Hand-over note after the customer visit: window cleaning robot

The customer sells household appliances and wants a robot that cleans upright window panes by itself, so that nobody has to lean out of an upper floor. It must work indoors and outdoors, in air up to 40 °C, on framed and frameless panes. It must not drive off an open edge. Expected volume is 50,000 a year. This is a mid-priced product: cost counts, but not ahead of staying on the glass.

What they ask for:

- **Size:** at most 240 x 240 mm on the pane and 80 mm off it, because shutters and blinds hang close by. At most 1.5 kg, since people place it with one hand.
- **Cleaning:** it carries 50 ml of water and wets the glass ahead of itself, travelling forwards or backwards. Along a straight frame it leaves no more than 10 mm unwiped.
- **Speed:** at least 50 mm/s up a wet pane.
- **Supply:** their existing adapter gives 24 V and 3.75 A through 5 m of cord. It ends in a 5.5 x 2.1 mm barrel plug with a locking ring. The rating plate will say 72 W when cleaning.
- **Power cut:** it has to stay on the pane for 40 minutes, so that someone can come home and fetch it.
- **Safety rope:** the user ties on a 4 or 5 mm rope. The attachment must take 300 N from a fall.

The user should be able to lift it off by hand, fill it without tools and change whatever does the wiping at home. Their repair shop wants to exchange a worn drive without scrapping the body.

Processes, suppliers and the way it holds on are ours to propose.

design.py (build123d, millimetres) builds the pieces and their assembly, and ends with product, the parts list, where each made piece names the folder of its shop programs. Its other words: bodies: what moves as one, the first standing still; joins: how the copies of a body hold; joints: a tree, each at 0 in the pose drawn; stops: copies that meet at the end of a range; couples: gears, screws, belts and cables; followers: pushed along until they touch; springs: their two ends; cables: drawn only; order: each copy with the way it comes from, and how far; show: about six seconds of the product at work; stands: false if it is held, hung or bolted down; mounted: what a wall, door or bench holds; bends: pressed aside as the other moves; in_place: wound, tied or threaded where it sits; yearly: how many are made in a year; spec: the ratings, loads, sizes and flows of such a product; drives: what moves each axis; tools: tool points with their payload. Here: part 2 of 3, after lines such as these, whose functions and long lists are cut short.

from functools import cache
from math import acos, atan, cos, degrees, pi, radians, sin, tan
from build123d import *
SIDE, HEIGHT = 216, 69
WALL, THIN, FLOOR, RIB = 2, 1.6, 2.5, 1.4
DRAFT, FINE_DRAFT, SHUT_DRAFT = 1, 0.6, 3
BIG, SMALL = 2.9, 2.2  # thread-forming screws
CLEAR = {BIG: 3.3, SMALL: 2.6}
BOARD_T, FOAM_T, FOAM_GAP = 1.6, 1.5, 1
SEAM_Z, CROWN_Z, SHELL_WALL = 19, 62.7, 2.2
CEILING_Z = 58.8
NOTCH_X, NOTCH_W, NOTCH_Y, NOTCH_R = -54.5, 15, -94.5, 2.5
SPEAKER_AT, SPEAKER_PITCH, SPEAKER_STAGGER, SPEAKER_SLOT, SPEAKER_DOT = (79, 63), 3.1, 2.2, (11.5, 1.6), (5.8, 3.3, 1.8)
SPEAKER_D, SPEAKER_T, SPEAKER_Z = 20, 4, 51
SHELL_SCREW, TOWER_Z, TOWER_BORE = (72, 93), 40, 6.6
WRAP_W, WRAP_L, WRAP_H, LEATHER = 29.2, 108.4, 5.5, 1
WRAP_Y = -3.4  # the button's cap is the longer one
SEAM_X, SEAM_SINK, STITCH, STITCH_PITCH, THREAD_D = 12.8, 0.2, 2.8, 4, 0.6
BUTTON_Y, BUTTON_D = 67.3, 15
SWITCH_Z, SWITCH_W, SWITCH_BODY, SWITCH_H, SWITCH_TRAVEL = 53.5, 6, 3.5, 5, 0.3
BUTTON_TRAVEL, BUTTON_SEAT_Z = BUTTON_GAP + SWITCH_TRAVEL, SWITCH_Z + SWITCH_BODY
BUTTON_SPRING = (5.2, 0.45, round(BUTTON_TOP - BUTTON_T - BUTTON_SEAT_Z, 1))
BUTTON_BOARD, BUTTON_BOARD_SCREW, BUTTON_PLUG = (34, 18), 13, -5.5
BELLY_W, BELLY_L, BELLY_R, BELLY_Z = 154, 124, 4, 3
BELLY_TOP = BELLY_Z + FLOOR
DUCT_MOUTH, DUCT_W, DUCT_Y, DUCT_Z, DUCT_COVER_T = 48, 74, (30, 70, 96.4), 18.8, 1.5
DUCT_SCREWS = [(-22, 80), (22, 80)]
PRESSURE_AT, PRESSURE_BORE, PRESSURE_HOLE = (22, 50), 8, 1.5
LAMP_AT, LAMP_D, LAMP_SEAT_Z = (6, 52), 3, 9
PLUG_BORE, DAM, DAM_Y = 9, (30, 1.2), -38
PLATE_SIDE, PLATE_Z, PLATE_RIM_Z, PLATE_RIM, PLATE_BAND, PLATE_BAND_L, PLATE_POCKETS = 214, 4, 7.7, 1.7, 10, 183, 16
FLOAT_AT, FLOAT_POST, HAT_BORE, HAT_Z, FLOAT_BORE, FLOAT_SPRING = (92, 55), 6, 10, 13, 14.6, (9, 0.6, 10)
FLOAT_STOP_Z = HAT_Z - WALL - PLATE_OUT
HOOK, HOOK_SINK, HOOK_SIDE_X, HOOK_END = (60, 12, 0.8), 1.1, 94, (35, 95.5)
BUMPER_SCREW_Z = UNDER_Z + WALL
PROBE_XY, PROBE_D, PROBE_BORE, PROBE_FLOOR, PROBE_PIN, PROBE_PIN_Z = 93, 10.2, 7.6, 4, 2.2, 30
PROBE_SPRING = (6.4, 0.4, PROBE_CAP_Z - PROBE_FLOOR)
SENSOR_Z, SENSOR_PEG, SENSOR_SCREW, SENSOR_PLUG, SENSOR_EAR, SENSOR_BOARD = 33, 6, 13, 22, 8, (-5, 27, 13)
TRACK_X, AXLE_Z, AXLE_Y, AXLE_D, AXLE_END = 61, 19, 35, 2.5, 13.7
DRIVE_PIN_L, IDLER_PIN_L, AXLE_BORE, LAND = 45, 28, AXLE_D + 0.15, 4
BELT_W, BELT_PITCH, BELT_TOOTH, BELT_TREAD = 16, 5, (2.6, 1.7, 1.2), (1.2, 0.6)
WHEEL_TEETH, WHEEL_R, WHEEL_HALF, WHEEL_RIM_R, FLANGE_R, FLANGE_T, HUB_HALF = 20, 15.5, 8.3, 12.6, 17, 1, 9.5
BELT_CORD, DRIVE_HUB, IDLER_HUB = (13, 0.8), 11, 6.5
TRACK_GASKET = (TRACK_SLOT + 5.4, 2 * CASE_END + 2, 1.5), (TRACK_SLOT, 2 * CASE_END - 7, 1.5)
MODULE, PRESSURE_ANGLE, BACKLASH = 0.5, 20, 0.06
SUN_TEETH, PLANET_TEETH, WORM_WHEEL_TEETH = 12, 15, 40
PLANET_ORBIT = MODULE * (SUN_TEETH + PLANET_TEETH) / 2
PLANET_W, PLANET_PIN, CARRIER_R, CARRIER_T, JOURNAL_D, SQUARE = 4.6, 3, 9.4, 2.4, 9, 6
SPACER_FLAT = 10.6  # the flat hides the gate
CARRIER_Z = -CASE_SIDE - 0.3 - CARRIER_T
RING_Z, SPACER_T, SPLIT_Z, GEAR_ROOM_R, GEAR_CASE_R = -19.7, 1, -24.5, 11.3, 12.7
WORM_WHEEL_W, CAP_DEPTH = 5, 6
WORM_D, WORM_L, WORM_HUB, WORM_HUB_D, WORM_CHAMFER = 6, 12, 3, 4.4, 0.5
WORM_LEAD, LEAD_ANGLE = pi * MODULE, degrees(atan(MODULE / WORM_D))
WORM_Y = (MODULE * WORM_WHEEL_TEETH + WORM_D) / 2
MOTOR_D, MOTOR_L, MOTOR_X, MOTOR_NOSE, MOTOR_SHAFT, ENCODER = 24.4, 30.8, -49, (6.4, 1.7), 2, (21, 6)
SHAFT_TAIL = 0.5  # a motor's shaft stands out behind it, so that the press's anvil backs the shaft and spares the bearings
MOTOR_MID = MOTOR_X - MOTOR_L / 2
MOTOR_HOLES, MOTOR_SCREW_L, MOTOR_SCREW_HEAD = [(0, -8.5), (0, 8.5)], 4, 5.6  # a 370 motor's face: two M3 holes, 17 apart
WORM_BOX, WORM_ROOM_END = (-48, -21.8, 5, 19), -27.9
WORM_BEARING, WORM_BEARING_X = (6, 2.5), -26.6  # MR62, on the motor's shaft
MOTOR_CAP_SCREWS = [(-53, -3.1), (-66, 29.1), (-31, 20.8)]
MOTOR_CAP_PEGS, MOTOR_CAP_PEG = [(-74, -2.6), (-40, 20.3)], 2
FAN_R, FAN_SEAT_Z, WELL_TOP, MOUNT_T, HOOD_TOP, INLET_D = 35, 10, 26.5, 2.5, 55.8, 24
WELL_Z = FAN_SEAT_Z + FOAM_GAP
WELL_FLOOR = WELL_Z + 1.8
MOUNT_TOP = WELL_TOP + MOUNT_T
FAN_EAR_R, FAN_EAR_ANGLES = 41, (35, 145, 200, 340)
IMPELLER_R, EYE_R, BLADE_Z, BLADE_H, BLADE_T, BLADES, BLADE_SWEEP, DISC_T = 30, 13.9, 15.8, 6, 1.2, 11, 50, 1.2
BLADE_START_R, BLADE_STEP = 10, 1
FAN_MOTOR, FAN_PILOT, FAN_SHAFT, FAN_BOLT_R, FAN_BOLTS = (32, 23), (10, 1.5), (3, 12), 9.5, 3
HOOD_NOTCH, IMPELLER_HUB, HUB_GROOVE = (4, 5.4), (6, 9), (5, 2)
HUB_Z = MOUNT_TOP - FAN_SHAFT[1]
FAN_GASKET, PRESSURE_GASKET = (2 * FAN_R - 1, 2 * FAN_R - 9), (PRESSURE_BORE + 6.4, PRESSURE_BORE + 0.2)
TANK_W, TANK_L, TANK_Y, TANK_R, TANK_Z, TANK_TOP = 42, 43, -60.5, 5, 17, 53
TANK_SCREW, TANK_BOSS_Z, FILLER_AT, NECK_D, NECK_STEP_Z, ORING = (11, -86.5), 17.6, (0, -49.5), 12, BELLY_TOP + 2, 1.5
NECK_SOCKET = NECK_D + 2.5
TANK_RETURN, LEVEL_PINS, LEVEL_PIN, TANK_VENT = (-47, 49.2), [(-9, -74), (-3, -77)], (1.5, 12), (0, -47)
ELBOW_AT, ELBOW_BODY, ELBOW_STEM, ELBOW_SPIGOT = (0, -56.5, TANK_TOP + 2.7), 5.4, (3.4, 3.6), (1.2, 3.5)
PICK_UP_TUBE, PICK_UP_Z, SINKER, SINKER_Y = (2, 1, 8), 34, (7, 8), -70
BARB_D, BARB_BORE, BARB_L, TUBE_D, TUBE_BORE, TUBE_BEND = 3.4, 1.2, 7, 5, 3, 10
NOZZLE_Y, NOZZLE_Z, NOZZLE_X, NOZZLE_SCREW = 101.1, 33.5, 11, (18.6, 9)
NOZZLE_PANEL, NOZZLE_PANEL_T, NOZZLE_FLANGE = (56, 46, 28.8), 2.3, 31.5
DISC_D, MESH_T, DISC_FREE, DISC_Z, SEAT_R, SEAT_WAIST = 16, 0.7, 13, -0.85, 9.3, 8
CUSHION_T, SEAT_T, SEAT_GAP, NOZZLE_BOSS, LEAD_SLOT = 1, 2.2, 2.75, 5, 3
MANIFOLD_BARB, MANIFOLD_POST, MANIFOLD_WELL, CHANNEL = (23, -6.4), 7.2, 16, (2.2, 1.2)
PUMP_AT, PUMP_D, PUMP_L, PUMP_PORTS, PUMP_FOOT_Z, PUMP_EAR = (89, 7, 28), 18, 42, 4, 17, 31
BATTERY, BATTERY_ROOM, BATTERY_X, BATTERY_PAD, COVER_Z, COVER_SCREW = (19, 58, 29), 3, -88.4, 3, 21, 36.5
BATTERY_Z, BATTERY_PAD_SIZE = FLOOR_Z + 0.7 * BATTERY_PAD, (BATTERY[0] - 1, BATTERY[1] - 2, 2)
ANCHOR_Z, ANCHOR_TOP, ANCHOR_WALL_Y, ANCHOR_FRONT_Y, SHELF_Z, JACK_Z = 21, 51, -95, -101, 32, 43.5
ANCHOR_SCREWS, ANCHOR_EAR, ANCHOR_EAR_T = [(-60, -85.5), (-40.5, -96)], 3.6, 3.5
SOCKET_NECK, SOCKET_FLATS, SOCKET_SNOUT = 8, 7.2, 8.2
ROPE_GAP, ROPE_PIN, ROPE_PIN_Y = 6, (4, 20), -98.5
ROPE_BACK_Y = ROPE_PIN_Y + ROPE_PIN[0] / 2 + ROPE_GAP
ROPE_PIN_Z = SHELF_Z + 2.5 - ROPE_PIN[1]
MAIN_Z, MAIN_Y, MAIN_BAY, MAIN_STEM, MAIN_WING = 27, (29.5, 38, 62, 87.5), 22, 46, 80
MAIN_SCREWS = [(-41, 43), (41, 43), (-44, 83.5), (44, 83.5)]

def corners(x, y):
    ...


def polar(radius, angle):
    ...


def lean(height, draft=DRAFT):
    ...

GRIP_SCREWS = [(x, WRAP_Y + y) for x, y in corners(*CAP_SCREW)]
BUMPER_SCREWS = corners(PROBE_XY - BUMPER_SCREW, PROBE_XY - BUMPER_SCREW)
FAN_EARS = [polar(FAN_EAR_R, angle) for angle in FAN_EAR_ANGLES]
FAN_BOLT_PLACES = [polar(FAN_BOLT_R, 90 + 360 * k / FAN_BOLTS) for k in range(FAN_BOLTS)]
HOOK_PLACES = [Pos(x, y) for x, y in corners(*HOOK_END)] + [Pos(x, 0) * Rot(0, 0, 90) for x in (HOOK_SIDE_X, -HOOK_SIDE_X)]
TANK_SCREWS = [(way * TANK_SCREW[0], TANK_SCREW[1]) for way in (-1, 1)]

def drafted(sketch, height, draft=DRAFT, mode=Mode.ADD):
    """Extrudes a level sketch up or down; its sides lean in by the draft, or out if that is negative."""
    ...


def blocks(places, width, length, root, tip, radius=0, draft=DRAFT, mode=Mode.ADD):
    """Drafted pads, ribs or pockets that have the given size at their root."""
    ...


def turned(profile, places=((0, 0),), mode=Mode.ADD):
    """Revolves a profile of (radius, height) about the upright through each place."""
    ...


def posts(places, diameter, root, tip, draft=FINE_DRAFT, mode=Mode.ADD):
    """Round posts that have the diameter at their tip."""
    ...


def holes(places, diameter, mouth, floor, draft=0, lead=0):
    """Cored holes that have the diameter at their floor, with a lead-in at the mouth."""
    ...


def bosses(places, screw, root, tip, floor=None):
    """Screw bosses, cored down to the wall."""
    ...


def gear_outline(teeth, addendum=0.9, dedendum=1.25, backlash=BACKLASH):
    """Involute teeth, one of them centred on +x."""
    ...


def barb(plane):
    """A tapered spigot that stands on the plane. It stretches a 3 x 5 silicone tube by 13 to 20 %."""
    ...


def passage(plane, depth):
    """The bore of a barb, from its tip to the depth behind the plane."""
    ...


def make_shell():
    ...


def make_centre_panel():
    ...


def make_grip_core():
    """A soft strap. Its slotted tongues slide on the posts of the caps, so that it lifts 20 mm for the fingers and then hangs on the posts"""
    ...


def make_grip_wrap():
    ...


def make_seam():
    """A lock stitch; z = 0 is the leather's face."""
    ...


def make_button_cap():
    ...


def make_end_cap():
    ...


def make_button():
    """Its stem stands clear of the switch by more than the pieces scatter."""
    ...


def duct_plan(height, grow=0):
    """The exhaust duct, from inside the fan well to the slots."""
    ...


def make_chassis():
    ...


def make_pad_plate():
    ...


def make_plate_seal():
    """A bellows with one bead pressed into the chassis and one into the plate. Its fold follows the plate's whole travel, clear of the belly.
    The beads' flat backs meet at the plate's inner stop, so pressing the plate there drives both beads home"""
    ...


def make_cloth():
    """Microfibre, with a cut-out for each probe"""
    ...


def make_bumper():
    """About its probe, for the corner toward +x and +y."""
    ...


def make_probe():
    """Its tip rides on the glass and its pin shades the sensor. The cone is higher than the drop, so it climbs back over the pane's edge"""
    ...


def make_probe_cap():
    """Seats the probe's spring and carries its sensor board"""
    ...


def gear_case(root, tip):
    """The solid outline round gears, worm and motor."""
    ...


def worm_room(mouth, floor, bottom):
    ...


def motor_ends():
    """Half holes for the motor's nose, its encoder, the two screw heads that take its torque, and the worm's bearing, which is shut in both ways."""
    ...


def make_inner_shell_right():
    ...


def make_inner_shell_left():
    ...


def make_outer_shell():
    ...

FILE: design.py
@cache
def make_motor_cap_right():
    drive, back = [(-AXLE_Y, 0)], SPLIT_Z - CAP_DEPTH
    half, can, seat = MOTOR_L / 2, MOTOR_D / 2, AXLE_END - DRIVE_PIN_L - 0.2
    barrel = Plane((MOTOR_MID, WORM_Y, SPLIT_Z))
    motor_axis = Axis(barrel.origin, (1, 0, 0))
    with BuildPart() as cap:
        gear_case(SPLIT_Z, back)
        with BuildSketch(barrel):
            Polygon((-half - 1.8, 0), (half + 1.8, 0), (half + 1.5, can + 1.9), (-half - 1.5, can + 1.9), align=None)
        revolve(axis=motor_axis, revolution_arc=360)
        split(bisect_by=barrel, keep=Keep.BOTTOM)
        holes(drive, 2 * GEAR_ROOM_R, SPLIT_Z, back + THIN, FINE_DRAFT)
        worm_room(SPLIT_Z, back + THIN, WORM_Y - 4.3)
        # The motor's room, with two bands that keep the can in its saddles
        with BuildSketch(barrel):
            Polygon((-half - 0.25, 0), (half + 0.25, 0), (half + 0.1, can + 0.3), (-half - 0.1, can + 0.3), align=None)
            with Locations((-10, can - 0.03), (10, can - 0.03)):
                Rectangle(3, 1, align=(Align.CENTER, Align.MIN), mode=Mode.SUBTRACT)
        revolve(axis=motor_axis, mode=Mode.SUBTRACT)
        motor_ends()
        posts(drive, AXLE_D + 3.6, back + THIN, SPLIT_Z - WORM_WHEEL_W / 2 - 0.2)
        posts(drive, AXLE_D + 3.6, back, seat - 1.3)
        holes(drive, AXLE_D + 0.05, SPLIT_Z - WORM_WHEEL_W / 2 - 0.2, seat, lead=0.4)
        holes(MOTOR_CAP_SCREWS, CLEAR[BIG] - 0.1, SPLIT_Z, back, FINE_DRAFT)
        holes([*MOTOR_CAP_PEGS, (WORM_BOX[1] - 2.4, WORM_BOX[2] + 2.7)], MOTOR_CAP_PEG - 0.2, back, SPLIT_Z - THIN, FINE_DRAFT)
        r = MOTOR_CAP_PEG / 2
        turned([(0, SPLIT_Z), (r, SPLIT_Z), (r, SPLIT_Z + 2.2), (r - 0.3, SPLIT_Z + 2.5), (0, SPLIT_Z + 2.5)], MOTOR_CAP_PEGS)
    return cap.part


def make_motor_cap_left():
    with BuildPart() as cap:
        add(mirror(make_motor_cap_right(), Plane.XY, mode=Mode.PRIVATE))
    return cap.part


WORM_TIP_R, WORM_ROOT_R = WORM_D / 2 + MODULE, WORM_D / 2 - 1.25 * MODULE
WORM_GROOVE = WORM_LEAD / 2 + 0.03 - 2 * 1.25 * MODULE * tan(radians(PRESSURE_ANGLE))  # at its root
WORM_START = WORM_HUB + WORM_L / 2 - WORM_LEAD / 4  # where the groove passes +x


def make_worm():
    """Single start, right hand; its lead angle of 4.8 degrees and the motor's cogging hold the track without power. The hub's face, toward the motor, is z = 0."""
    top, hub = WORM_HUB + WORM_L, WORM_HUB_D / 2
    mouth = WORM_GROOVE / 2 + (WORM_TIP_R + 0.1 - WORM_ROOT_R) * tan(radians(PRESSURE_ANGLE))
    with BuildPart(mode=Mode.PRIVATE) as turn:
        with BuildSketch(Plane.XZ):
            Polygon((WORM_ROOT_R, -WORM_GROOVE / 2), (WORM_TIP_R + 0.1, -mouth), (WORM_TIP_R + 0.1, mouth), (WORM_ROOT_R, WORM_GROOVE / 2), align=None)
        sweep(path=Edge.make_helix(WORM_LEAD, WORM_LEAD, WORM_D / 2), is_frenet=True)
    with BuildPart() as worm:
        turned([(0, 0), (hub, 0), (hub, WORM_HUB), (WORM_TIP_R, WORM_HUB), (WORM_TIP_R, top - WORM_CHAMFER), (WORM_TIP_R - WORM_CHAMFER, top), (0, top)])
        for k in range(-5, 5):
            add(Pos(0, 0, WORM_START + k * WORM_LEAD) * turn.part, mode=Mode.SUBTRACT)
        holes([(0, 0)], MOTOR_SHAFT, 0, top)
    return worm.part


def make_worm_wheel(cut=True):
    """Right-hand helical teeth at the worm's lead angle, with the sun gear on its hub. Not cut, it is the moulded blank."""
    low, high, shoulder = SPLIT_Z - WORM_WHEEL_W / 2, SPLIT_Z + WORM_WHEEL_W / 2, RING_Z - SPACER_T - 0.2
    twist = degrees(WORM_WHEEL_W * tan(radians(LEAD_ANGLE)) / (MODULE * WORM_WHEEL_TEETH / 2))
    with BuildPart() as wheel:
        if cut:
            with BuildSketch(Plane.XY.offset(low), mode=Mode.PRIVATE) as teeth:
                add(gear_outline(WORM_WHEEL_TEETH, 1), rotation=-twist / 2)
            add(Solid.extrude_linear_with_rotation(teeth.sketch.face(), (0, 0, low), (0, 0, WORM_WHEEL_W), twist))
        else:
            posts([(0, 0)], MODULE * (WORM_WHEEL_TEETH + 2) - 0.05, high, low)
        for face, web in ((low, SPLIT_Z - 1), (high, SPLIT_Z + 1)):
            turned([(4.2 if face == high else 3.2, face), (7.8, face), (7.7, web), (4.3 if face == high else 3.3, web)], mode=Mode.SUBTRACT)
        posts([(0, 0)], 8.3, high, shoulder)
        with BuildSketch(Plane.XY.offset(shoulder)):
            add(gear_outline(SUN_TEETH))
        extrude(amount=CARRIER_Z - 0.2 - shoulder)
        holes([(0, 0)], AXLE_BORE, low, CARRIER_Z, lead=0.3)
    return wheel.part


def make_planet():
    with BuildPart() as planet:
        with BuildSketch():
            add(gear_outline(PLANET_TEETH))
        extrude(amount=PLANET_W)
        holes([(0, 0)], PLANET_PIN + 0.15, PLANET_W, 0, lead=0.3)
    return planet.part


def make_spacer():
    with BuildPart() as spacer:
        with BuildSketch():
            Circle(GEAR_ROOM_R - 0.15)
            Circle(MODULE * (SUN_TEETH + 2) / 2 + 0.2, mode=Mode.SUBTRACT)
            split(bisect_by=Plane.YZ.offset(SPACER_FLAT), keep=Keep.BOTTOM)
        extrude(amount=SPACER_T)
    return spacer.part


def make_carrier():
    face, step, pin, r = CARRIER_Z + CARRIER_T, -HUB_HALF - 0.1, RING_Z + 0.2, PLANET_PIN / 2
    with BuildPart() as carrier:
        turned([(0, CARRIER_Z), (CARRIER_R, CARRIER_Z), (CARRIER_R, face), (JOURNAL_D / 2, face), (JOURNAL_D / 2, step - 0.3), (JOURNAL_D / 2 - 0.3, step), (0, step)])
        blocks([(0, 0)], SQUARE, SQUARE, step, HUB_HALF - 0.1, 0.6, FINE_DRAFT)
        chamfer(carrier.faces().sort_by(Axis.Z)[-1].edges(), 0.3)
        turned([(0, CARRIER_Z), (r, CARRIER_Z), (r, pin + 0.3), (r - 0.3, pin), (0, pin)], [polar(PLANET_ORBIT, 120 * k) for k in range(3)])
        holes([(0, 0)], AXLE_BORE, CARRIER_Z, HUB_HALF - LAND, FINE_DRAFT, 0.3)
        holes([(0, 0)], AXLE_BORE, HUB_HALF - 0.1, HUB_HALF - LAND, lead=0.3)
    return carrier.part


def belt_tooth(grow=0):
    """The corners of one belt tooth, pointing to -x from the wheel's rim at the origin."""
    root, tip, high = BELT_TOOTH
    flank = [(0.5, root / 2 + grow), (-0.3, root / 2 + grow), (-high - grow, tip / 2 + grow)]
    return flank + [(x, -y) for x, y in reversed(flank)]


def track_wheel(hub):
    """A 20-tooth wheel for the 5 mm pitch belt, with one flange."""
    with BuildSketch(Plane.XY.offset(-WHEEL_HALF)) as rim:
        Circle(WHEEL_R)
        with PolarLocations(WHEEL_R, WHEEL_TEETH, 90):
            Polygon(*belt_tooth(0.1), align=None, mode=Mode.SUBTRACT)
    drafted(rim.sketch, 2 * WHEEL_HALF, FINE_DRAFT)
    posts([(0, 0)], 2 * FLANGE_R, -WHEEL_HALF, -WHEEL_HALF - FLANGE_T)
    holes([(0, 0)], 2 * WHEEL_RIM_R - 0.3, -WHEEL_HALF - FLANGE_T, -WALL / 2, FINE_DRAFT)
    turned([(0, WHEEL_HALF), (WHEEL_RIM_R + 0.3, WHEEL_HALF), (WHEEL_RIM_R, WHEEL_HALF - 0.3), (WHEEL_RIM_R, WHEEL_HALF - 2.8), (WHEEL_RIM_R - 0.1, WALL / 2), (0, WALL / 2)], mode=Mode.SUBTRACT)
    for way in (-1, 1):
        posts([(0, 0)], hub, 0, way * HUB_HALF)


def make_drive_wheel():
    with BuildPart() as wheel:
        track_wheel(DRIVE_HUB)
        blocks([(0, 0)], SQUARE + 0.12, SQUARE + 0.12, -HUB_HALF, HUB_HALF, 0.4, FINE_DRAFT, Mode.SUBTRACT)
    return wheel.part


def make_idler_wheel():
    with BuildPart() as wheel:
        track_wheel(IDLER_HUB)
        for way in (-1, 1):
            holes([(0, 0)], AXLE_BORE, way * HUB_HALF, way * LAND, FINE_DRAFT, 0.3)
        holes([(0, 0)], AXLE_BORE, -LAND, LAND)
    return wheel.part


def make_wheel_cover():
    """The second flange; its spigot sits in the wheel's rim, and the outer shell keeps it there."""
    r, top, tip = WHEEL_RIM_R - 0.12, WHEEL_HALF + FLANGE_T, WHEEL_HALF - 2.5
    with BuildPart() as cover:
        turned([(r - 1.2, HUB_HALF), (r, HUB_HALF), (r + 0.4, top), (FLANGE_R, top), (FLANGE_R, WHEEL_HALF), (r, WHEEL_HALF), (r, tip + 0.3), (r - 0.3, tip), (r - 1.1, tip)])
    return cover.part


def make_belt_cord():
    """Lies on the belt's pitch line, and keeps the pitch round the wheels and under load."""
    wide, thick = BELT_CORD
    with BuildPart() as cord:
        with BuildSketch():
            SlotCenterToCenter(2 * AXLE_Y, 2 * (WHEEL_R + thick))
            SlotCenterToCenter(2 * AXLE_Y, 2 * WHEEL_R, mode=Mode.SUBTRACT)
        extrude(amount=wide / 2, both=True)
    return cord.part


def make_belt():
    """T5 teeth inside, ribs outside; vulcanised round its cord."""
    arc = [Rot(0, 0, 360 * k / WHEEL_TEETH - 90) for k in range(WHEEL_TEETH // 2)]
    run = [Pos(-k * BELT_PITCH, 0) * Rot(0, 0, 90) for k in range(round(2 * AXLE_Y / BELT_PITCH))]
    places = [Rot(0, 0, half) * Pos(AXLE_Y, 0) * place for half in (0, 180) for place in arc + run]
    with BuildPart() as belt:
        with BuildSketch():
            SlotCenterToCenter(2 * AXLE_Y, 2 * AXLE_Z)
            SlotCenterToCenter(2 * AXLE_Y, 2 * WHEEL_R, mode=Mode.SUBTRACT)
            with Locations(*[place * Pos(WHEEL_R, 0) for place in places]):
                Polygon(*belt_tooth(), align=None)
            with Locations(*[place * Pos(AXLE_Z, 0) for place in places]):
                Rectangle(2 * BELT_TREAD[1], BELT_TREAD[0], mode=Mode.SUBTRACT)
        extrude(amount=BELT_W / 2, both=True)
        add(make_belt_cord(), mode=Mode.SUBTRACT)
    return belt.part


def make_track_gasket():
    with BuildPart() as gasket:
        with BuildSketch():
            RectangleRounded(*TRACK_GASKET[0])
            RectangleRounded(*TRACK_GASKET[1], mode=Mode.SUBTRACT)
        extrude(amount=FOAM_T)
    return gasket.part


# Fan
def fan_flange(root, tip):
    """The rim with four ears that well, mount and hood share; the uneven ears turn the well's outlet to the duct."""
    with BuildSketch(Plane.XY.offset(root)) as plan:
        Circle(FAN_R)
        with Locations(*[Rot(0, 0, angle) * Pos(FAN_EAR_R - 5, 0) for angle in FAN_EAR_ANGLES]):
            SlotCenterToCenter(10, 7.5)
        with Locations(*FAN_EARS):
            Circle(CLEAR[BIG] / 2, mode=Mode.SUBTRACT)
    extrude(plan.sketch, tip - root)


def well_outlet(reach=FAN_R):
    """The gap in the well's wall, toward the duct."""
    with BuildPart(mode=Mode.PRIVATE) as outlet:
        with BuildSketch(Plane.XZ.offset(-FAN_R / 2)):
            with Locations((0, WELL_TOP)):
                Trapezoid(DUCT_MOUTH, WELL_TOP - WELL_FLOOR, 90 - SHUT_DRAFT, rotation=180, align=(Align.CENTER, Align.MIN))
        extrude(amount=-reach)
    return outlet.part


def make_fan_well():
    ear, floor, inlet = WELL_TOP - WALL, WELL_FLOOR, INLET_D / 2
    with BuildPart() as well:
        fan_flange(ear, WELL_TOP)
        posts([(0, 0)], 2 * (FAN_R - lean(ear - WELL_Z)), ear, WELL_Z, DRAFT)
        holes([(0, 0)], 2 * (FAN_R - WALL - lean(WELL_TOP - floor)), WELL_TOP, floor, DRAFT, 0.4)
        posts([(0, 0)], INLET_D + 2.4, floor, BLADE_Z - 0.6)
        holes([(0, 0)], 2 * inlet, WELL_Z, BLADE_Z, FINE_DRAFT, 1.2)
        add(well_outlet(), mode=Mode.SUBTRACT)
    return well.part


def make_duct_cover():
    """Keeps the damp exhaust from the boards. Its upstand shuts the top of the well's outlet, under the fan mount."""
    top = DUCT_Z + DUCT_COVER_T
    with BuildPart() as cover:
        drafted(duct_plan(DUCT_Z, RIB - 0.2), DUCT_COVER_T)
        holes([(0, 0)], 2 * FAN_R + 0.3, top, DUCT_Z)
        with BuildSketch(Plane.XY.offset(DUCT_Z), mode=Mode.PRIVATE) as upstand:
            Circle(FAN_R + 0.3)
            Circle(FAN_R - THIN, mode=Mode.SUBTRACT)
            Rectangle(DUCT_MOUTH - 1.2, 2 * FAN_R, align=(Align.CENTER, Align.MIN), mode=Mode.INTERSECT)
        drafted(upstand.sketch, WELL_TOP - 0.1 - DUCT_Z, FINE_DRAFT)
        holes([PRESSURE_AT], PRESSURE_BORE + 4, DUCT_Z, top, lead=0.3)
        holes([LAMP_AT], LAMP_D + 0.5, DUCT_Z, top, lead=0.3)
        holes(DUCT_SCREWS, CLEAR[SMALL] + 0.2, top, DUCT_Z)
    return cover.part


def make_fan_mount():
    spigot = FAN_R - WALL - 0.15
    with BuildPart() as mount:
        fan_flange(WELL_TOP, MOUNT_TOP)
        low, high = WELL_TOP - 1.5, MOUNT_TOP + 1.5
        turned([(spigot - 1.2, low), (spigot - 0.3, low), (spigot, low + 0.4), (spigot + 0.06, WELL_TOP), (spigot, high - 0.4), (spigot - 0.3, high), (spigot - 1.2, high), (spigot - 1.3, WELL_TOP)])
        with BuildSketch(Plane.XY.offset(WELL_TOP), mode=Mode.PRIVATE) as windows:
            Circle(spigot - 1.5)
            Circle(spigot - 8, mode=Mode.SUBTRACT)
            with PolarLocations(spigot - 4, 6):
                Rectangle(12, 4.5, mode=Mode.SUBTRACT)
        drafted(windows.sketch, MOUNT_T, -DRAFT, Mode.SUBTRACT)
        holes([(0, 0)], FAN_PILOT[0] + 0.15, MOUNT_TOP, WELL_TOP, lead=0.3)
        holes(FAN_BOLT_PLACES, 3.4, MOUNT_TOP, WELL_TOP)
    return mount.part


def hood_notch(reach=FAN_R + 10):
    """For the fan's lead, toward -x; a bead of sealant shuts it"""
    with BuildPart(mode=Mode.PRIVATE) as notch:
        with BuildSketch(Plane.YZ):
            with Locations((0, MOUNT_TOP)):
                Trapezoid(*HOOD_NOTCH, 90 - SHUT_DRAFT, align=(Align.CENTER, Align.MIN))
        extrude(amount=-reach)
    return notch.part


def make_fan_hood():
    """Closed: air rises through the far windows of the mount, cools the motor, and sinks through those over the outlet."""
    ear, inner = MOUNT_TOP + WALL, HOOD_TOP - 1.8
    with BuildPart() as hood:
        fan_flange(MOUNT_TOP, ear)
        posts([(0, 0)], 2 * (FAN_R - lean(HOOD_TOP - ear, SHUT_DRAFT)), ear, HOOD_TOP, SHUT_DRAFT)
        fillet(hood.edges().group_by(Axis.Z)[-1], 4)
        holes([(0, 0)], 2 * (FAN_R - WALL + 0.05 - lean(inner - MOUNT_TOP, SHUT_DRAFT)), MOUNT_TOP, inner, SHUT_DRAFT)
        fillet([e for e in hood.edges().filter_by(GeomType.CIRCLE) if abs(e.center().Z - inner) < 0.01], 2.2)
        add(hood_notch(), mode=Mode.SUBTRACT)
    return hood.part


def make_impeller_hub():
    """Takes the press fit on the motor's shaft. Its knurl drives the impeller, and its groove holds it along the axis."""
    (r, long), (neck, wide) = (IMPELLER_HUB[0] / 2, IMPELLER_HUB[1]), HUB_GROOVE
    low, high = (long - wide) / 2, (long + wide) / 2
    with BuildPart() as hub:
        turned([(0, 0), (r, 0), (r, low), (neck / 2, low), (neck / 2, high), (r, high), (r, long), (0, long)])
        holes([(0, 0)], FAN_SHAFT[0], long, 0, lead=0.3)
    return hub.part


def make_impeller():
    """Back plate and backward-curved blades that reach into the eye, moulded round the hub; it turns clockwise seen from the motor."""
    back, end = BLADE_Z + BLADE_H, IMPELLER_R - BLADE_T / 2 - 0.1
    with BuildPart() as impeller:
        posts([(0, 0)], 2 * IMPELLER_R, back, back + DISC_T)
        with BuildSketch(Plane.XY.offset(back), mode=Mode.PRIVATE) as blades:
            with BuildLine(mode=Mode.PRIVATE) as camber:
                ThreePointArc((BLADE_START_R, 0), polar(0.62 * end, BLADE_SWEEP / 2), polar(end, BLADE_SWEEP))
            with PolarLocations(0, BLADES):
                SlotArc(camber.wire(), BLADE_T)
        drafted(blades.sketch, -BLADE_H, FINE_DRAFT)
        holes([(0, 0)], 2 * (EYE_R + DISC_T) + 0.1, BLADE_Z, BLADE_Z + BLADE_STEP, FINE_DRAFT)  # takes the shroud's collar
        r, nose, top = IMPELLER_HUB[0] / 2, HUB_Z + 1, HUB_Z + IMPELLER_HUB[1] - 1
        turned([(0, nose), (r + 1.2, nose), (r + 1.6, back), (r + 1.6, back + DISC_T), (r + 1.4, top), (0, top)])
        add(Pos(0, 0, HUB_Z) * make_impeller_hub(), mode=Mode.SUBTRACT)
        holes([(0, 0)], FAN_SHAFT[0] + 1, top, nose)
    return impeller.part


def make_impeller_shroud():
    """Its collar centres it in the step of the blades and overlaps the well's inlet."""
    low, r = BLADE_Z - DISC_T, EYE_R + DISC_T
    with BuildPart() as shroud:
        turned([(EYE_R, low - 1.2), (r, low - 1.2), (r, low), (IMPELLER_R, low), (IMPELLER_R, BLADE_Z), (r, BLADE_Z), (r, BLADE_Z + 0.5), (r - 0.3, BLADE_Z + 0.8), (EYE_R + 0.1, BLADE_Z + 0.8)])
    return shroud.part


def foam_ring(outer, inner):
    with BuildPart() as ring:
        with BuildSketch():
            Circle(outer / 2)
            Circle(inner / 2, mode=Mode.SUBTRACT)
        extrude(amount=FOAM_T)
    return ring.part


def make_fan_gasket():
    return foam_ring(*FAN_GASKET)


def make_pressure_gasket():
    return foam_ring(*PRESSURE_GASKET)


# Spray system
TANK_BARB = Plane((TANK_W / 2, *TANK_RETURN), z_dir=(1, 0, 0))
NOZZLE_BARBS = [Plane((way * MANIFOLD_BARB[0], 0, MANIFOLD_BARB[1]), z_dir=(way, 0, 0)) for way in (1, -1)]
NOZZLES, NOZZLE_SCREWS = [(-NOZZLE_X, 0), (NOZZLE_X, 0)], corners(*NOZZLE_SCREW) + [(0, -NOZZLE_SCREW[1]), (0, NOZZLE_SCREW[1])]


def make_tank():
    """Holds 50 ml. The pick-up hangs from its roof; water and air come back through the barb."""
    middle, roof = [(0, TANK_Y)], TANK_TOP - THIN
    with BuildPart() as tank:
        blocks(middle, TANK_W, TANK_L, TANK_Z, TANK_TOP, TANK_R, FINE_DRAFT)
        fillet(tank.edges().group_by(Axis.Z)[-1], 1.2)
        with BuildSketch(TANK_BARB):
            Circle(TUBE_D / 2)
        extrude(amount=-1.5)
        barb(TANK_BARB)
        blocks(middle, TANK_W - 2 * THIN, TANK_L - 2 * THIN, TANK_Z, roof, TANK_R - THIN, FINE_DRAFT, Mode.SUBTRACT)
        passage(TANK_BARB, 3)
        posts(LEVEL_PINS, LEVEL_PIN[0] + 2.4, roof, roof - 2)
        holes(LEVEL_PINS, LEVEL_PIN[0] + 0.08, TANK_TOP, roof - 2, lead=0.3)
        posts([ELBOW_AT[:2]], ELBOW_STEM[0] + 2.6, roof, TANK_TOP - ELBOW_STEM[1])
        holes([ELBOW_AT[:2]], ELBOW_STEM[0] + 0.08, TANK_TOP, TANK_TOP - ELBOW_STEM[1], lead=0.3)
        holes([TANK_VENT], 1.5, TANK_TOP, roof)
    return tank.part


def make_tank_floor():
    middle, under, inset = [(0, TANK_Y)], TANK_Z - THIN, 2 * THIN + 0.1
    with BuildPart() as floor:
        with BuildSketch(Plane.XY.offset(under), mode=Mode.PRIVATE) as plan:
            with Locations(*middle):
                RectangleRounded(TANK_W, TANK_L, TANK_R)
            with Locations(*[(x, y + 3) for x, y in TANK_SCREWS]):
                SlotCenterToCenter(6, 8, rotation=90)
        drafted(plan.sketch, THIN)
        blocks(middle, TANK_W - inset, TANK_L - inset, TANK_Z, TANK_Z + 1.5, TANK_R - THIN, SHUT_DRAFT)
        blocks(middle, TANK_W - inset - 2.6, TANK_L - inset - 2.6, TANK_Z + 1.5, TANK_Z, TANK_R - THIN - 1.3, mode=Mode.SUBTRACT)
        r, wide = NECK_D / 2, NECK_SOCKET / 2 - 0.15
        turned([(0, under), (wide + 0.1, under), (wide, NECK_STEP_Z), (r, NECK_STEP_Z), (r, BELLY_TOP - 0.5), (r - 0.5, BELLY_Z), (0, BELLY_Z)], [FILLER_AT])
        turned([(0, TANK_Z), (r - 0.3, TANK_Z), (r - 0.4, NECK_STEP_Z + 2), (PLUG_BORE / 2 + 0.1, NECK_STEP_Z + 1), (PLUG_BORE / 2, BELLY_Z), (0, BELLY_Z)], [FILLER_AT], Mode.SUBTRACT)
        posts(TANK_SCREWS, 7.4, TANK_Z, TANK_BOSS_Z + THIN)
        holes(TANK_SCREWS, 2 * SMALL + 0.6, under, TANK_BOSS_Z, FINE_DRAFT)
        holes(TANK_SCREWS, CLEAR[SMALL], TANK_BOSS_Z + THIN, TANK_BOSS_Z)
    return floor.part


def make_plug():
    """Shuts the filler, the only opening that the user can reach."""
    r = PLUG_BORE / 2 + 0.3
    with BuildPart() as plug:
        with BuildSketch():
            Circle(r + 2.7)
            SlotCenterPoint((4, 0), (8, 0), 6)
        extrude(amount=-1.5)
        turned([(r - 1.7, 0), (r, 0), (r, 4.2), (r - 0.7, 5), (r - 1.6, 5)])
    return plug.part


def make_light_pipe():
    r, top = LAMP_D / 2 - 0.05, MAIN_Z - 1.5
    with BuildPart() as pipe:
        turned([(0, BELLY_Z), (r - 0.3, BELLY_Z), (r, BELLY_Z + 0.5), (r, LAMP_SEAT_Z), (r + 1, LAMP_SEAT_Z), (r + 1, LAMP_SEAT_Z + 1.2), (r + 0.1, LAMP_SEAT_Z + 1.2), (r - 0.1, top), (0, top)])
    return pipe.part

def make_nozzle_panel():
    """z points out of the robot, from the face on which the atomisers' cushion lies."""
    foot, top, high = NOZZLE_PANEL
    low = SEAM_Z - NOZZLE_Z
    with BuildPart() as panel:
        with BuildSketch():
            Polygon((-foot / 2, low), (foot / 2, low), (top / 2, low + high), (-top / 2, low + high), align=None)
        extrude(amount=NOZZLE_PANEL_T)
        blocks([(way * (NOZZLE_FLANGE - 4.6), low + 12) for way in (-1, 1)], 9.2, 24, 0, -THIN, 0.6, 0)
        turned([(0, 0), (2.5, 0), (2.6, 0.6), (4, NOZZLE_PANEL_T - 0.4), (5.5, NOZZLE_PANEL_T - 0.4), (5.6, NOZZLE_PANEL_T), (0, NOZZLE_PANEL_T)], NOZZLES, Mode.SUBTRACT)
        bosses(NOZZLE_SCREWS, SMALL, 0, -NOZZLE_BOSS, floor=0.7)
    return panel.part


def twin_outline():
    """The figure of eight round two atomisers, in the sketch that is being built. It nests between the panel's four outer bosses."""
    with Locations(*NOZZLES):
        Circle(SEAT_R)
    Rectangle(2 * NOZZLE_X, SEAT_WAIST)
    with Locations(*NOZZLES):
        Circle(DISC_FREE / 2, mode=Mode.SUBTRACT)


def make_atomiser_cushion():
    """Bears on the rims of the discs' dry faces, and leaves room for their solder joints and leads."""
    with BuildPart() as cushion:
        with BuildSketch():
            twin_outline()
            with Locations(*NOZZLES):
                Rectangle(LEAD_SLOT, 2 * SEAT_R, align=(Align.CENTER, Align.MIN), mode=Mode.SUBTRACT)
        extrude(amount=-CUSHION_T)
    return cushion.part


def make_atomiser_seat():
    """Seals the rims of the discs' wet faces; its holes are the water chambers. Cushion and seat are squeezed by 14 to 20 %, with about 100 N."""
    with BuildPart() as seat:
        with BuildSketch():
            twin_outline()
        extrude(amount=-SEAT_T)
        holes(NOZZLES, DISC_D + 0.1, 0, -MESH_T + 0.05)
    return seat.part


def make_manifold():
    """Water comes in at one barb, sweeps the backs of both discs, and takes any air out at the other. Four screws stand round each disc."""
    face, back, (reach, level), (wide, deep) = -SEAT_GAP, -SEAT_GAP - WALL, MANIFOLD_BARB, CHANNEL
    rim, bridge = MANIFOLD_POST / 2 + 0.2, 2 * NOZZLE_X - DISC_FREE + 2 * wide
    with BuildPart() as manifold:
        blocks([(0, 0)], 2 * (NOZZLE_SCREW[0] + rim), 2 * (NOZZLE_SCREW[1] + rim), face, back, rim)
        blocks([(0, 0)], bridge + 2 * THIN, wide + 2 * THIN, back, face - deep - THIN, 2)
        inner = MANIFOLD_WELL - wide / 2 - 1.3
        blocks([(way * (reach + inner) / 2, 0) for way in (-1, 1)], reach - inner, 4.8, face, level - 2.4, draft=FINE_DRAFT)
        for plane in NOZZLE_BARBS:
            barb(plane.offset(-0.1))
        posts(NOZZLE_SCREWS, MANIFOLD_POST, back, -NOZZLE_BOSS - 1.5)
        holes(NOZZLE_SCREWS, 2 * SMALL + 0.5, face, -NOZZLE_BOSS, FINE_DRAFT, 0.3)
        holes(NOZZLE_SCREWS, CLEAR[SMALL], -NOZZLE_BOSS, -NOZZLE_BOSS - 1.5)
        blocks([(0, 0)], bridge, wide, face, face - deep, 1, mode=Mode.SUBTRACT)
        blocks([(-MANIFOLD_WELL, 0), (MANIFOLD_WELL, 0)], wide, wide, face, level - 1.1, 0.3, FINE_DRAFT, Mode.SUBTRACT)
        for plane in NOZZLE_BARBS:
            passage(plane, reach - MANIFOLD_WELL)
    return manifold.part


# Supply and boards
def make_battery_cover():
    """Presses the pack on its pad, and leaves it room to scatter and swell."""
    width, length, high = BATTERY
    roof, wide, long = BATTERY_Z + high, width + BATTERY_ROOM, length + BATTERY_ROOM
    with BuildPart() as cover:
        with BuildSketch(Plane.XY.offset(COVER_Z)):
            SlotCenterToCenter(2 * COVER_SCREW, 8, rotation=90)
        extrude(amount=WALL)
        blocks([(0, 0)], wide + 3, long + 3, COVER_Z, roof + 1.5, 2.5, FINE_DRAFT)
        blocks([(0, 0)], wide, long, COVER_Z, roof, 1, FINE_DRAFT, Mode.SUBTRACT)
        blocks([(0, -15), (0, 15)], 10, 18, roof + 1.5, roof, 3, 0, Mode.SUBTRACT)
        holes([(0, -COVER_SCREW), (0, COVER_SCREW)], CLEAR[BIG], COVER_Z + WALL, COVER_Z)
    return cover.part


def make_battery_pad():
    with BuildPart() as pad:
        with BuildSketch():
            RectangleRounded(*BATTERY_PAD_SIZE)
        extrude(amount=BATTERY_PAD)
    return pad.part


def rope_room(reach=20):
    """The space under the anchor's shelf. Its round back leads the end of a 4 or 5 mm rope round the pin and out again."""
    wide = NOTCH_W - 0.6
    with BuildPart(mode=Mode.PRIVATE) as room:
        with BuildSketch(Plane.XY.offset(SHELF_Z), mode=Mode.PRIVATE) as plan:
            with Locations((NOTCH_X, ROPE_BACK_Y - wide / 2)):
                Circle(wide / 2)
                Rectangle(wide, reach, align=(Align.CENTER, Align.MAX))
        drafted(plan.sketch, ANCHOR_Z - SHELF_Z, -SHUT_DRAFT)
    return room.part


def make_cord_anchor():
    back, shelf, nose = ANCHOR_WALL_Y + WALL + lean(SHELF_Z + 4 - ANCHOR_Z, FINE_DRAFT), SHELF_Z + 4, ROPE_PIN_Y - ROPE_PIN[0] / 2 - 1.7
    heel = ROPE_BACK_Y + FLOOR
    with BuildPart() as anchor:
        with BuildSketch(Plane.XY.offset(ANCHOR_Z), mode=Mode.PRIVATE) as bow:
            with Locations((NOTCH_X, heel - NOTCH_W / 2 - WALL)):
                Circle(NOTCH_W / 2 + WALL)
            split(bisect_by=Plane.XZ.offset(-ANCHOR_WALL_Y), keep=Keep.BOTTOM)
        drafted(bow.sketch, SHELF_Z + WALL - ANCHOR_Z, FINE_DRAFT)
        blocks([(NOTCH_X, (back + ANCHOR_FRONT_Y) / 2)], NOTCH_W + 2 * WALL, back - ANCHOR_FRONT_Y, ANCHOR_Z, ANCHOR_TOP, 0.6, FINE_DRAFT)
        with BuildSketch(Plane.XY.offset(ANCHOR_Z), mode=Mode.PRIVATE) as ears:
            with Locations(Pos(*ANCHOR_SCREWS[0]) * Rot(0, 0, -90), Pos(*ANCHOR_SCREWS[1]) * Rot(0, 0, 180)):
                Circle(ANCHOR_EAR)
                Rectangle(8, 2 * ANCHOR_EAR, align=(Align.MIN, Align.CENTER))
        drafted(ears.sketch, ANCHOR_EAR_T)
        add(rope_room(), mode=Mode.SUBTRACT)
        blocks([(NOTCH_X, ANCHOR_WALL_Y - 5)], NOTCH_W - 0.6, 10, shelf, ANCHOR_TOP, draft=-FINE_DRAFT, mode=Mode.SUBTRACT)
        blocks([(NOTCH_X, (nose + ANCHOR_WALL_Y) / 2 - 0.5)], 9, ANCHOR_WALL_Y - nose - 1, SHELF_Z, shelf, 2)
        holes([(NOTCH_X, ROPE_PIN_Y)], ROPE_PIN[0] + 0.15, SHELF_Z, ROPE_PIN_Z + ROPE_PIN[1] + 0.2, lead=0.3)
        holes(ANCHOR_SCREWS, CLEAR[BIG], ANCHOR_Z + ANCHOR_EAR_T, ANCHOR_Z, FINE_DRAFT)
        with BuildSketch(Plane.XZ.offset(-ANCHOR_WALL_Y)):  # open to the top; it holds the M8 neck of a 5.5 x 2.1 socket by its flats
            with Locations((NOTCH_X, JACK_Z)):
                Circle(SOCKET_NECK / 2 + 0.1)
                Rectangle(SOCKET_FLATS + 0.2, 2 * SOCKET_NECK, mode=Mode.INTERSECT)
                Trapezoid(SOCKET_FLATS + 0.2, ANCHOR_TOP - JACK_Z, 90 + DRAFT, align=(Align.CENTER, Align.MIN))
        extrude(amount=WALL + 1, both=True, mode=Mode.SUBTRACT)
    return anchor.part


MAIN_SIDE = [(MAIN_BAY, MAIN_Y[1]), (MAIN_BAY, MAIN_Y[0]), (MAIN_STEM, MAIN_Y[0]), (MAIN_STEM, MAIN_Y[2]), (MAIN_WING, MAIN_Y[2]), (MAIN_WING, MAIN_Y[3])]
MAIN_OUTLINE = MAIN_SIDE + [(-x, y) for x, y in reversed(MAIN_SIDE)]
MAIN_HOLES = [(x, y, 3.2) for x, y in MAIN_SCREWS]
BUTTON_OUTLINE = corners(BUTTON_BOARD[0] / 2, BUTTON_BOARD[1] / 2)
BUTTON_HOLES = [(way * BUTTON_BOARD_SCREW, 0, 2.5) for way in (-1, 1)]
SENSOR_OUTLINE = [(x + (SENSOR_BOARD[0] + SENSOR_BOARD[1]) / 2, y) for x, y in corners((SENSOR_BOARD[1] - SENSOR_BOARD[0]) / 2, SENSOR_BOARD[2] / 2)]
SENSOR_HOLES = [(SENSOR_PEG, 0, 2.1), (SENSOR_SCREW, 0, 3.2)]
BOARD_R = 1.5
FORK_PINS = corners(1, 2.7)


def bare_board(outline, drills):
    with BuildPart() as board:
        with BuildSketch() as plan:
            Polygon(*outline, align=None)
            fillet(plan.vertices(), BOARD_R)
            for x, y, diameter in drills:
                with Locations((x, y)):
                    Circle(diameter / 2, mode=Mode.SUBTRACT)
        extrude(amount=BOARD_T)
    return board.part


def make_main_board():
    return bare_board(MAIN_OUTLINE, MAIN_HOLES)


def make_button_board():
    return bare_board(BUTTON_OUTLINE, BUTTON_HOLES)


def make_sensor_board():
    return bare_board(SENSOR_OUTLINE, SENSOR_HOLES)


@cache
def make_tapping_screw(d, length, head=None):
    r, rim, high = d / 2, head / 2 if head else 0.95 * d, 0.83 * d
    crown = [(rim, 0.7), (0.95 * d, 0.7)] if head else []
    with BuildPart() as screw:
        turned([(0, -length), (0.1 * d, -length), (r, 0.8 * d - length), (r, 0), (rim, 0), *crown, (0.95 * d, 0.58 * high), (0.63 * d, high), (0, high)])
    return screw.part


def make_machine_screw(length):
    """ISO 7045 M3"""
    r = MOTOR_SCREW_HEAD / 2
    with BuildPart() as screw:
        turned([(0, -length), (1.15, -length), (1.5, 0.36 - length), (1.5, 0), (r, 0), (r, 1.1), (1.6, 2.4), (0, 2.4)])
    return screw.part


def make_pin(d, length):
    """ISO 2338"""
    with BuildPart() as pin:
        Cylinder(d / 2, length, align=(Align.CENTER, Align.CENTER, Align.MIN))
        chamfer(pin.edges().filter_by(GeomType.CIRCLE), d / 10)
    return pin.part


def make_spring(outer, wire, length):
    with BuildPart() as spring:
        turned([(outer / 2 - wire, 0), (outer / 2, 0), (outer / 2, length), (outer / 2 - wire, length)])
    return spring.part


def make_plate_spring():
    return make_spring(*FLOAT_SPRING)


def make_probe_spring():
    return make_spring(*PROBE_SPRING)


def make_button_spring():
    return make_spring(*BUTTON_SPRING)


def make_o_ring():
    with BuildPart() as ring:
        Torus((NECK_D + ORING) / 2, ORING / 2)
    return ring.part


def make_socket():
    """Takes a 5.5 x 2.1 barrel plug, whose ring screws on the snout so that the cord's weight can't draw it out.
    The snout ends level with the shell, so the ring stands outside the notch, where fingers can turn it."""
    r, tip = SOCKET_NECK / 2, SOCKET_SNOUT
    with BuildPart() as socket:
        turned([(0, -13), (3.25, -13), (3.25, -8), (r, -8), (r, 0), (5, 0), (5, 2), (r, 2), (r, tip), (2.85, tip), (2.85, tip - 9), (1, tip - 9), (1, tip - 1.5), (0, tip - 1.5)])
        blocks([(way * (SOCKET_FLATS / 2 + 1), 0) for way in (-1, 1)], 2, SOCKET_NECK, 0, -8, draft=0, mode=Mode.SUBTRACT)
    return socket.part


def make_socket_nut():
    with BuildPart() as nut:
        with BuildSketch():
            RegularPolygon(6.5, 6, major_radius=False, rotation=30)
            Circle(4, mode=Mode.SUBTRACT)
        extrude(amount=4)
    return nut.part


def make_track_motor():
    """The can with its magnets, brushes and encoder; the shaft leaves along +z."""
    can, nose, tail, bore = MOTOR_D / 2, MOTOR_NOSE[0] / 2, -MOTOR_L - ENCODER[1], MOTOR_SHAFT / 2 + 0.07
    with BuildPart() as motor:
        turned([(bore, tail), (ENCODER[0] / 2, tail), (ENCODER[0] / 2, -MOTOR_L), (can, -MOTOR_L), (can, -0.6), (can - 0.6, 0), (nose, 0), (nose, MOTOR_NOSE[1]), (bore, MOTOR_NOSE[1]), (bore, -5.3), (8.2, -5.3), (8.2, -24.2), (bore, -24.2)])
        holes(MOTOR_HOLES, 3, 0, -MOTOR_SCREW_L - 0.7)
    return motor.part


def make_track_motor_rotor():
    """Knurled under the worm, and plain at its end for the bearing."""
    r, plain, tail = MOTOR_SHAFT / 2 + 0.02, MOTOR_SHAFT / 2, -MOTOR_L - ENCODER[1] - SHAFT_TAIL
    knurl, end = -AXLE_Y - MOTOR_X + WORM_L / 2 - 0.5, WORM_BEARING_X + WORM_BEARING[1] + 0.3 - MOTOR_X
    with BuildPart() as rotor:
        turned([(0, tail), (r, tail), (r, -24), (7.8, -24), (7.8, -5.5), (r, -5.5), (r, knurl), (plain, knurl), (plain, end - 0.3), (plain - 0.3, end), (0, end)])
    return rotor.part


def make_bearing_ring(bore, across):
    with BuildPart() as ring:
        turned([(bore / 2, 0), (across / 2, 0), (across / 2, WORM_BEARING[1]), (bore / 2, WORM_BEARING[1])])
    return ring.part


def make_fan_motor():
    """Stator, two ball bearings and driver in one can; the shaft leaves along -z."""
    r, high, pilot, bore = FAN_MOTOR[0] / 2, FAN_MOTOR[1], FAN_PILOT[0] / 2, FAN_SHAFT[0] / 2 + 0.07
    with BuildPart() as motor:
        turned([(bore, high), (r - 1, high), (r, high - 1), (r, 0), (pilot, 0), (pilot, -FAN_PILOT[1]), (bore, -FAN_PILOT[1]), (bore, 3.8), (7.4, 3.8), (7.4, 17.2), (bore, 17.2)])
        holes(FAN_BOLT_PLACES, 3, 0, 4.5)
    return motor.part


def make_fan_motor_rotor():
    r, end, tail = FAN_SHAFT[0] / 2 + 0.02, -FAN_SHAFT[1], FAN_MOTOR[1] + SHAFT_TAIL  # r is over the knurl
    with BuildPart() as rotor:
        turned([(0, end), (r - 0.3, end), (r, end + 0.3), (r, 4), (7, 4), (7, 17), (r, 17), (r, tail), (0, tail)])
    return rotor.part


def make_pump():
    """Along y, with both ports toward -y and a foot underneath."""
    foot = PUMP_FOOT_Z - PUMP_AT[2]
    ports = [Plane((way * PUMP_PORTS, -PUMP_L / 2, 0), z_dir=(0, -1, 0)) for way in (-1, 1)]
    with BuildPart() as pump:
        with BuildSketch(Plane.XZ):
            Circle(PUMP_D / 2)
        extrude(amount=PUMP_L / 2)
        with BuildSketch(Plane.XZ):
            Circle(PUMP_D / 2 - 1.2)
            Rectangle(PUMP_D - 6, PUMP_D, mode=Mode.INTERSECT)
        extrude(amount=-PUMP_L / 2)
        with BuildSketch(Plane.XY.offset(foot)):
            SlotCenterToCenter(2 * PUMP_EAR, 8, rotation=90)
            with GridLocations(0, 2 * PUMP_EAR, 1, 2):
                Circle(CLEAR[SMALL] / 2, mode=Mode.SUBTRACT)
        extrude(amount=1.5)
        blocks([(0, -PUMP_L / 4)], 6, PUMP_L / 2 - 2, foot, -PUMP_D / 2 + 1, draft=0)
        for port in ports:
            barb(port)
            passage(port, 4)
        with Locations((0, -PUMP_L / 2 + 4, 0)):
            Box(2 * PUMP_PORTS + 3, 3, 4, mode=Mode.SUBTRACT)
    return pump.part


def make_elbow():
    """A barb along x, and downward a stem that is glued into the tank's roof and ends in a spigot for the pick-up."""
    half, (stem, long), (spigot, reach) = ELBOW_BODY / 2, ELBOW_STEM, ELBOW_SPIGOT
    port, tip = Plane((half, 0, 0), z_dir=(1, 0, 0)), -half - long - reach
    with BuildPart() as elbow:
        Box(ELBOW_BODY, ELBOW_BODY, ELBOW_BODY)
        barb(port)
        posts([(0, 0)], stem, -half, -half - long, 0)
        posts([(0, 0)], spigot, -half - long, tip, 0)
        passage(port, half + 0.5)
        holes([(0, 0)], spigot - 0.4, tip, 0)
    return elbow.part


def make_sinker():
    """Along -y from the end of its tube. Its weight draws the tube to the lowest wall of the tank at every heading."""
    (across, long), (spigot, reach) = SINKER, ELBOW_SPIGOT
    with BuildPart() as sinker:
        with BuildSketch(Plane.XZ):
            Circle(across / 2)
        extrude(amount=long)
        fillet(sinker.edges().filter_by(GeomType.CIRCLE), 2)
        with BuildSketch(Plane.XZ):
            Circle(spigot / 2)
        extrude(amount=-reach + 1)
        with BuildSketch(Plane.XZ):
            Circle(spigot / 2 - 0.2)
        extrude(amount=long, both=True, mode=Mode.SUBTRACT)
    return sinker.part


def make_tube(points, across=TUBE_D, bore=TUBE_BORE, bend=TUBE_BEND):
    with BuildPart() as tube:
        with BuildLine() as path:
            FilletPolyline(*points, radius=bend)
        with BuildSketch(Plane(points[0], z_dir=Vector(points[1]) - Vector(points[0]))):
            Circle(across / 2)
            Circle(bore / 2, mode=Mode.SUBTRACT)
        sweep(path=path.wire())
    return tube.part


PORT_Y, BARB_Y, BARB_X = PUMP_AT[1] - PUMP_L / 2 - 1, NOZZLE_Y + MANIFOLD_BARB[1], MANIFOLD_BARB[0] + 1
INLET_X, OUTLET_X, PUMP_Z, LINK_X, LINK_Z = PUMP_AT[0] - PUMP_PORTS, PUMP_AT[0] + PUMP_PORTS, PUMP_AT[2], -41.7, 54.3
ELBOW_Y, ELBOW_Z = ELBOW_AT[1:]
# The water runs in a loop: tank, pump, lower and upper manifold, and back into the vented tank. So air is swept out, and the discs see only the head of the water.
TUBES = {
    "suction": [(ELBOW_BODY / 2 + 1, ELBOW_Y, ELBOW_Z), (25, ELBOW_Y, ELBOW_Z), (37, ELBOW_Y, 49.4), (76, ELBOW_Y, 48.8), (INLET_X, -44, 40), (INLET_X, -30, PUMP_Z), (INLET_X, PORT_Y, PUMP_Z)],
    "delivery": [(OUTLET_X, PORT_Y, PUMP_Z), (OUTLET_X, -42, PUMP_Z), (77, -64, NOZZLE_Z), (50, -BARB_Y, NOZZLE_Z), (BARB_X, -BARB_Y, NOZZLE_Z)],
    "link": [(-BARB_X, -BARB_Y, NOZZLE_Z), (LINK_X, -BARB_Y, NOZZLE_Z), (LINK_X, -BARB_Y, LINK_Z), (LINK_X, BARB_Y, LINK_Z), (LINK_X, BARB_Y, NOZZLE_Z), (-BARB_X, BARB_Y, NOZZLE_Z)],
    "return": [(BARB_X, BARB_Y, NOZZLE_Z), (54, BARB_Y, NOZZLE_Z), (80, 74, 40), (80, 45, 40), (79, 10, 47), (60, TANK_RETURN[0], 48), (42, *TANK_RETURN), (TANK_W / 2 + 1, *TANK_RETURN)],
    "pick-up": [(0, ELBOW_Y, TANK_TOP - ELBOW_STEM[1] - 0.5), (0, ELBOW_Y, PICK_UP_Z), (0, SINKER_Y + 0.3, PICK_UP_Z)],
}


def make_atomiser():
    """A steel disc with its piezo ring on the dry side."""
    with BuildPart() as disc:
        turned([(0.4, -MESH_T), (DISC_D / 2, -MESH_T), (DISC_D / 2, 0), (3.9, 0), (3.9, 0.2 - MESH_T), (0.4, 0.2 - MESH_T)])
    return disc.part


def make_vent_membrane():
    with BuildPart() as membrane:
        Cylinder(4, 0.3, align=(Align.CENTER, Align.CENTER, Align.MIN))
    return membrane.part


def make_battery():
    with BuildPart() as pack:
        Box(*BATTERY, align=(Align.CENTER, Align.CENTER, Align.MIN))
        fillet(pack.edges(), 1.5)
    return pack.part


def make_speaker():
    r = SPEAKER_D / 2
    with BuildPart() as speaker:
        turned([(0, -0.8), (r - 1.5, -0.5), (r - 1.5, 0), (r, 0), (r, -2.2), (r - 4, -2.6), (r - 4, -SPEAKER_T), (0, -SPEAKER_T)])
    return speaker.part


def make_switch():
    with BuildPart() as switch:
        Box(SWITCH_W, SWITCH_W, SWITCH_BODY, align=(Align.CENTER, Align.CENTER, Align.MIN))
        holes([(0, 0)], 3.6, SWITCH_BODY, 1.5)
    return switch.part


def make_switch_plunger():
    with BuildPart() as plunger:
        posts([(0, 0)], 3.5, 1.5 + SWITCH_TRAVEL, SWITCH_H, 0)
    return plunger.part


def make_interrupter():
    """Hangs under its board, with the beam across the slot 1.2 from its tips."""
    with BuildPart() as fork:
        Box(3.4, 7.4, 5.4, align=(Align.CENTER, Align.CENTER, Align.MAX))
        with Locations((0, 0, -1.2)):
            Box(4, 3.4, 5, align=(Align.CENTER, Align.CENTER, Align.MAX), mode=Mode.SUBTRACT)
    return fork.part


def make_fastener_strip():
    with BuildPart() as strip:
        with BuildSketch():
            RectangleRounded(*HOOK[:2], 1)
        extrude(amount=-HOOK[2])
    return strip.part


# Places
UPRIGHT = Pos(0, 0, SIDE / 2) * Rot(90, 0, 0)
OVER = Rot(180, 0, 0)
SIDES = {"left": -1, "right": 1}
PROBES = corners(PROBE_XY, PROBE_XY)
PLANETS = [polar(PLANET_ORBIT, 120 * k) for k in range(3)]
MOTOR_AT = (TRACK_X + SPLIT_Z, MOTOR_X, AXLE_Z + WORM_Y)
WORM_Z = -AXLE_Y - MOTOR_X - WORM_L / 2 - WORM_HUB


def at(x=0, y=0, z=0, turn=0):
    return UPRIGHT * Pos(x, y, z) * Rot(0, 0, turn)


def track(side):
    return at(side * TRACK_X, 0, AXLE_Z) * Plane.YZ.location


def axle(side, x, y=0, z=0):
    """In a track module, with z pointing outboard."""
    return track(side) * Pos(x, y, side * z) * (OVER if side < 0 else Pos())


def motor(side):
    return at(side * MOTOR_AT[0], *MOTOR_AT[1:]) * Rot(-90, 0, 0)


def corner(x, y, z=0):
    """On a probe's axis, with x along the side wall toward the middle."""
    return at(x, y, z, -90 if y > 0 else 90)


def nozzle(end):
    return at(0, end * NOZZLE_Y, NOZZLE_Z, 180 if end > 0 else 0) * Rot(90, 0, 0)


if __name__ == "__main__":
    sides = ends = (-1, 1)
    short, medium, long, longest = make_tapping_screw(SMALL, 6.5), *(make_tapping_screw(BIG, length) for length in (9.5, 13, 19))
    seam, bumper, probe, probe_cap, sensor_board, interrupter = make_seam(), make_bumper(), make_probe(), make_probe_cap(), make_sensor_board(), make_interrupter()
    outer_shell, belt, drive_wheel, idler_wheel, wheel_cover = make_outer_shell(), make_belt(), make_drive_wheel(), make_idler_wheel(), make_wheel_cover()
    carrier, planet, spacer, worm_wheel, worm = make_carrier(), make_planet(), make_spacer(), make_worm_wheel(), make_worm()
    nozzle_panel, cushion, seat, manifold = make_nozzle_panel(), make_atomiser_cushion(), make_atomiser_seat(), make_manifold()
    bearing_places = [motor(side) * Pos(0, 0, WORM_BEARING_X - MOTOR_X) for side in sides]
    socket_place = at(NOTCH_X, ANCHOR_WALL_Y, JACK_Z) * Rot(90, 0, 0)
    assembly = Compound(children=[
        at() * make_chassis(),  # Chassis-1
        at() * make_shell(),  # Shell-1
        at() * make_centre_panel(),  # Centre panel-1
        at(0, WRAP_Y) * make_grip_core(),  # Grip core-1
        at(0, WRAP_Y) * make_grip_wrap(),  # Grip wrap-1
        *[at(side * SEAM_X, WRAP_Y, CROWN_Z + WRAP_H - SEAM_SINK) * seam for side in sides],  # Seam thread
        at() * make_button_cap(),  # Button cap-1
        at(turn=180) * make_end_cap(),  # End cap-1
        *[at(x, y, CEILING_Z) * OVER * short for x, y in GRIP_SCREWS],  # Grip screw
        at(0, BUTTON_Y) * make_button(),  # Button-1
        at(0, BUTTON_Y, BUTTON_SEAT_Z) * make_button_spring(),  # Button spring-1
        at(0, BUTTON_Y, SWITCH_Z - BOARD_T) * make_button_board(),  # Button board-1
        at(0, BUTTON_Y, SWITCH_Z) * make_switch(),  # Switch-1
        at(0, BUTTON_Y, SWITCH_Z) * make_switch_plunger(),  # Switch plunger-1
        *[at(x, BUTTON_Y, SWITCH_Z - BOARD_T) * OVER * short for x, _, _ in BUTTON_HOLES],  # Button board screw
        at(*SPEAKER_AT, SPEAKER_Z) * make_speaker(),  # Speaker-1
        *[at(x, y, TOWER_Z - WALL) * OVER * medium for x, y in corners(*SHELL_SCREW)],  # Shell screw
        at() * make_pad_plate(),  # Pad plate-1
        at() * make_plate_seal(),  # Plate seal-1
        *[at(x, y, HAT_Z) * make_plate_spring() for x, y in corners(*FLOAT_AT)],  # Plate spring
        *[at(x, y, FLOAT_STOP_Z) * OVER * make_tapping_screw(BIG, 9.5, 9) for x, y in corners(*FLOAT_AT)],  # Plate screw
        *[at(z=PLATE_Z + HOOK_SINK) * place * make_fastener_strip() for place in HOOK_PLACES],  # Hook strip
        *[at(z=PLATE_Z + HOOK_SINK - HOOK[2]) * place * make_fastener_strip() for place in HOOK_PLACES],  # Loop strip
        at() * make_cloth(),  # Cloth-1
        *[at(x, y, 0, 90 * k) * bumper for k, (x, y) in enumerate(PROBES)],  # Corner bumper
        *[at(x, y, BUMPER_SCREW_Z) * short for x, y in BUMPER_SCREWS],  # Bumper screw
        *[at(x, y) * probe for x, y in PROBES],  # Edge probe
        *[at(x, y, PROBE_FLOOR) * make_probe_spring() for x, y in PROBES],  # Probe spring
        *[corner(x, y) * probe_cap for x, y in PROBES],  # Probe cap
        *[corner(x, y, SENSOR_Z) * sensor_board for x, y in PROBES],  # Sensor board
        *[corner(x, y, SENSOR_Z) * interrupter for x, y in PROBES],  # Photo interrupter
        *[corner(x, y, SENSOR_Z + BOARD_T) * Pos(SENSOR_SCREW, 0) * longest for x, y in PROBES],  # Sensor screw
        track(-1) * make_inner_shell_left(),  # Inner shell left-1
        track(1) * make_inner_shell_right(),  # Inner shell right-1
        track(-1) * make_motor_cap_left(),  # Motor cap left-1
        track(1) * make_motor_cap_right(),  # Motor cap right-1
        *[track(side) * Rot(0, 90 - 90 * side, 0) * outer_shell for side in sides],  # Outer shell
        *[motor(side) * make_track_motor() for side in sides],  # Track motor
        *[motor(side) * make_track_motor_rotor() for side in sides],  # Track motor rotor
        *[motor(side) * Pos(0, 0, WORM_Z) * worm for side in sides],  # Worm
        *[place * make_bearing_ring(MOTOR_SHAFT, 3.2) for place in bearing_places],  # Worm bearing inner ring
        *[place * make_bearing_ring(3.3, WORM_BEARING[0]) for place in bearing_places],  # Worm bearing outer ring
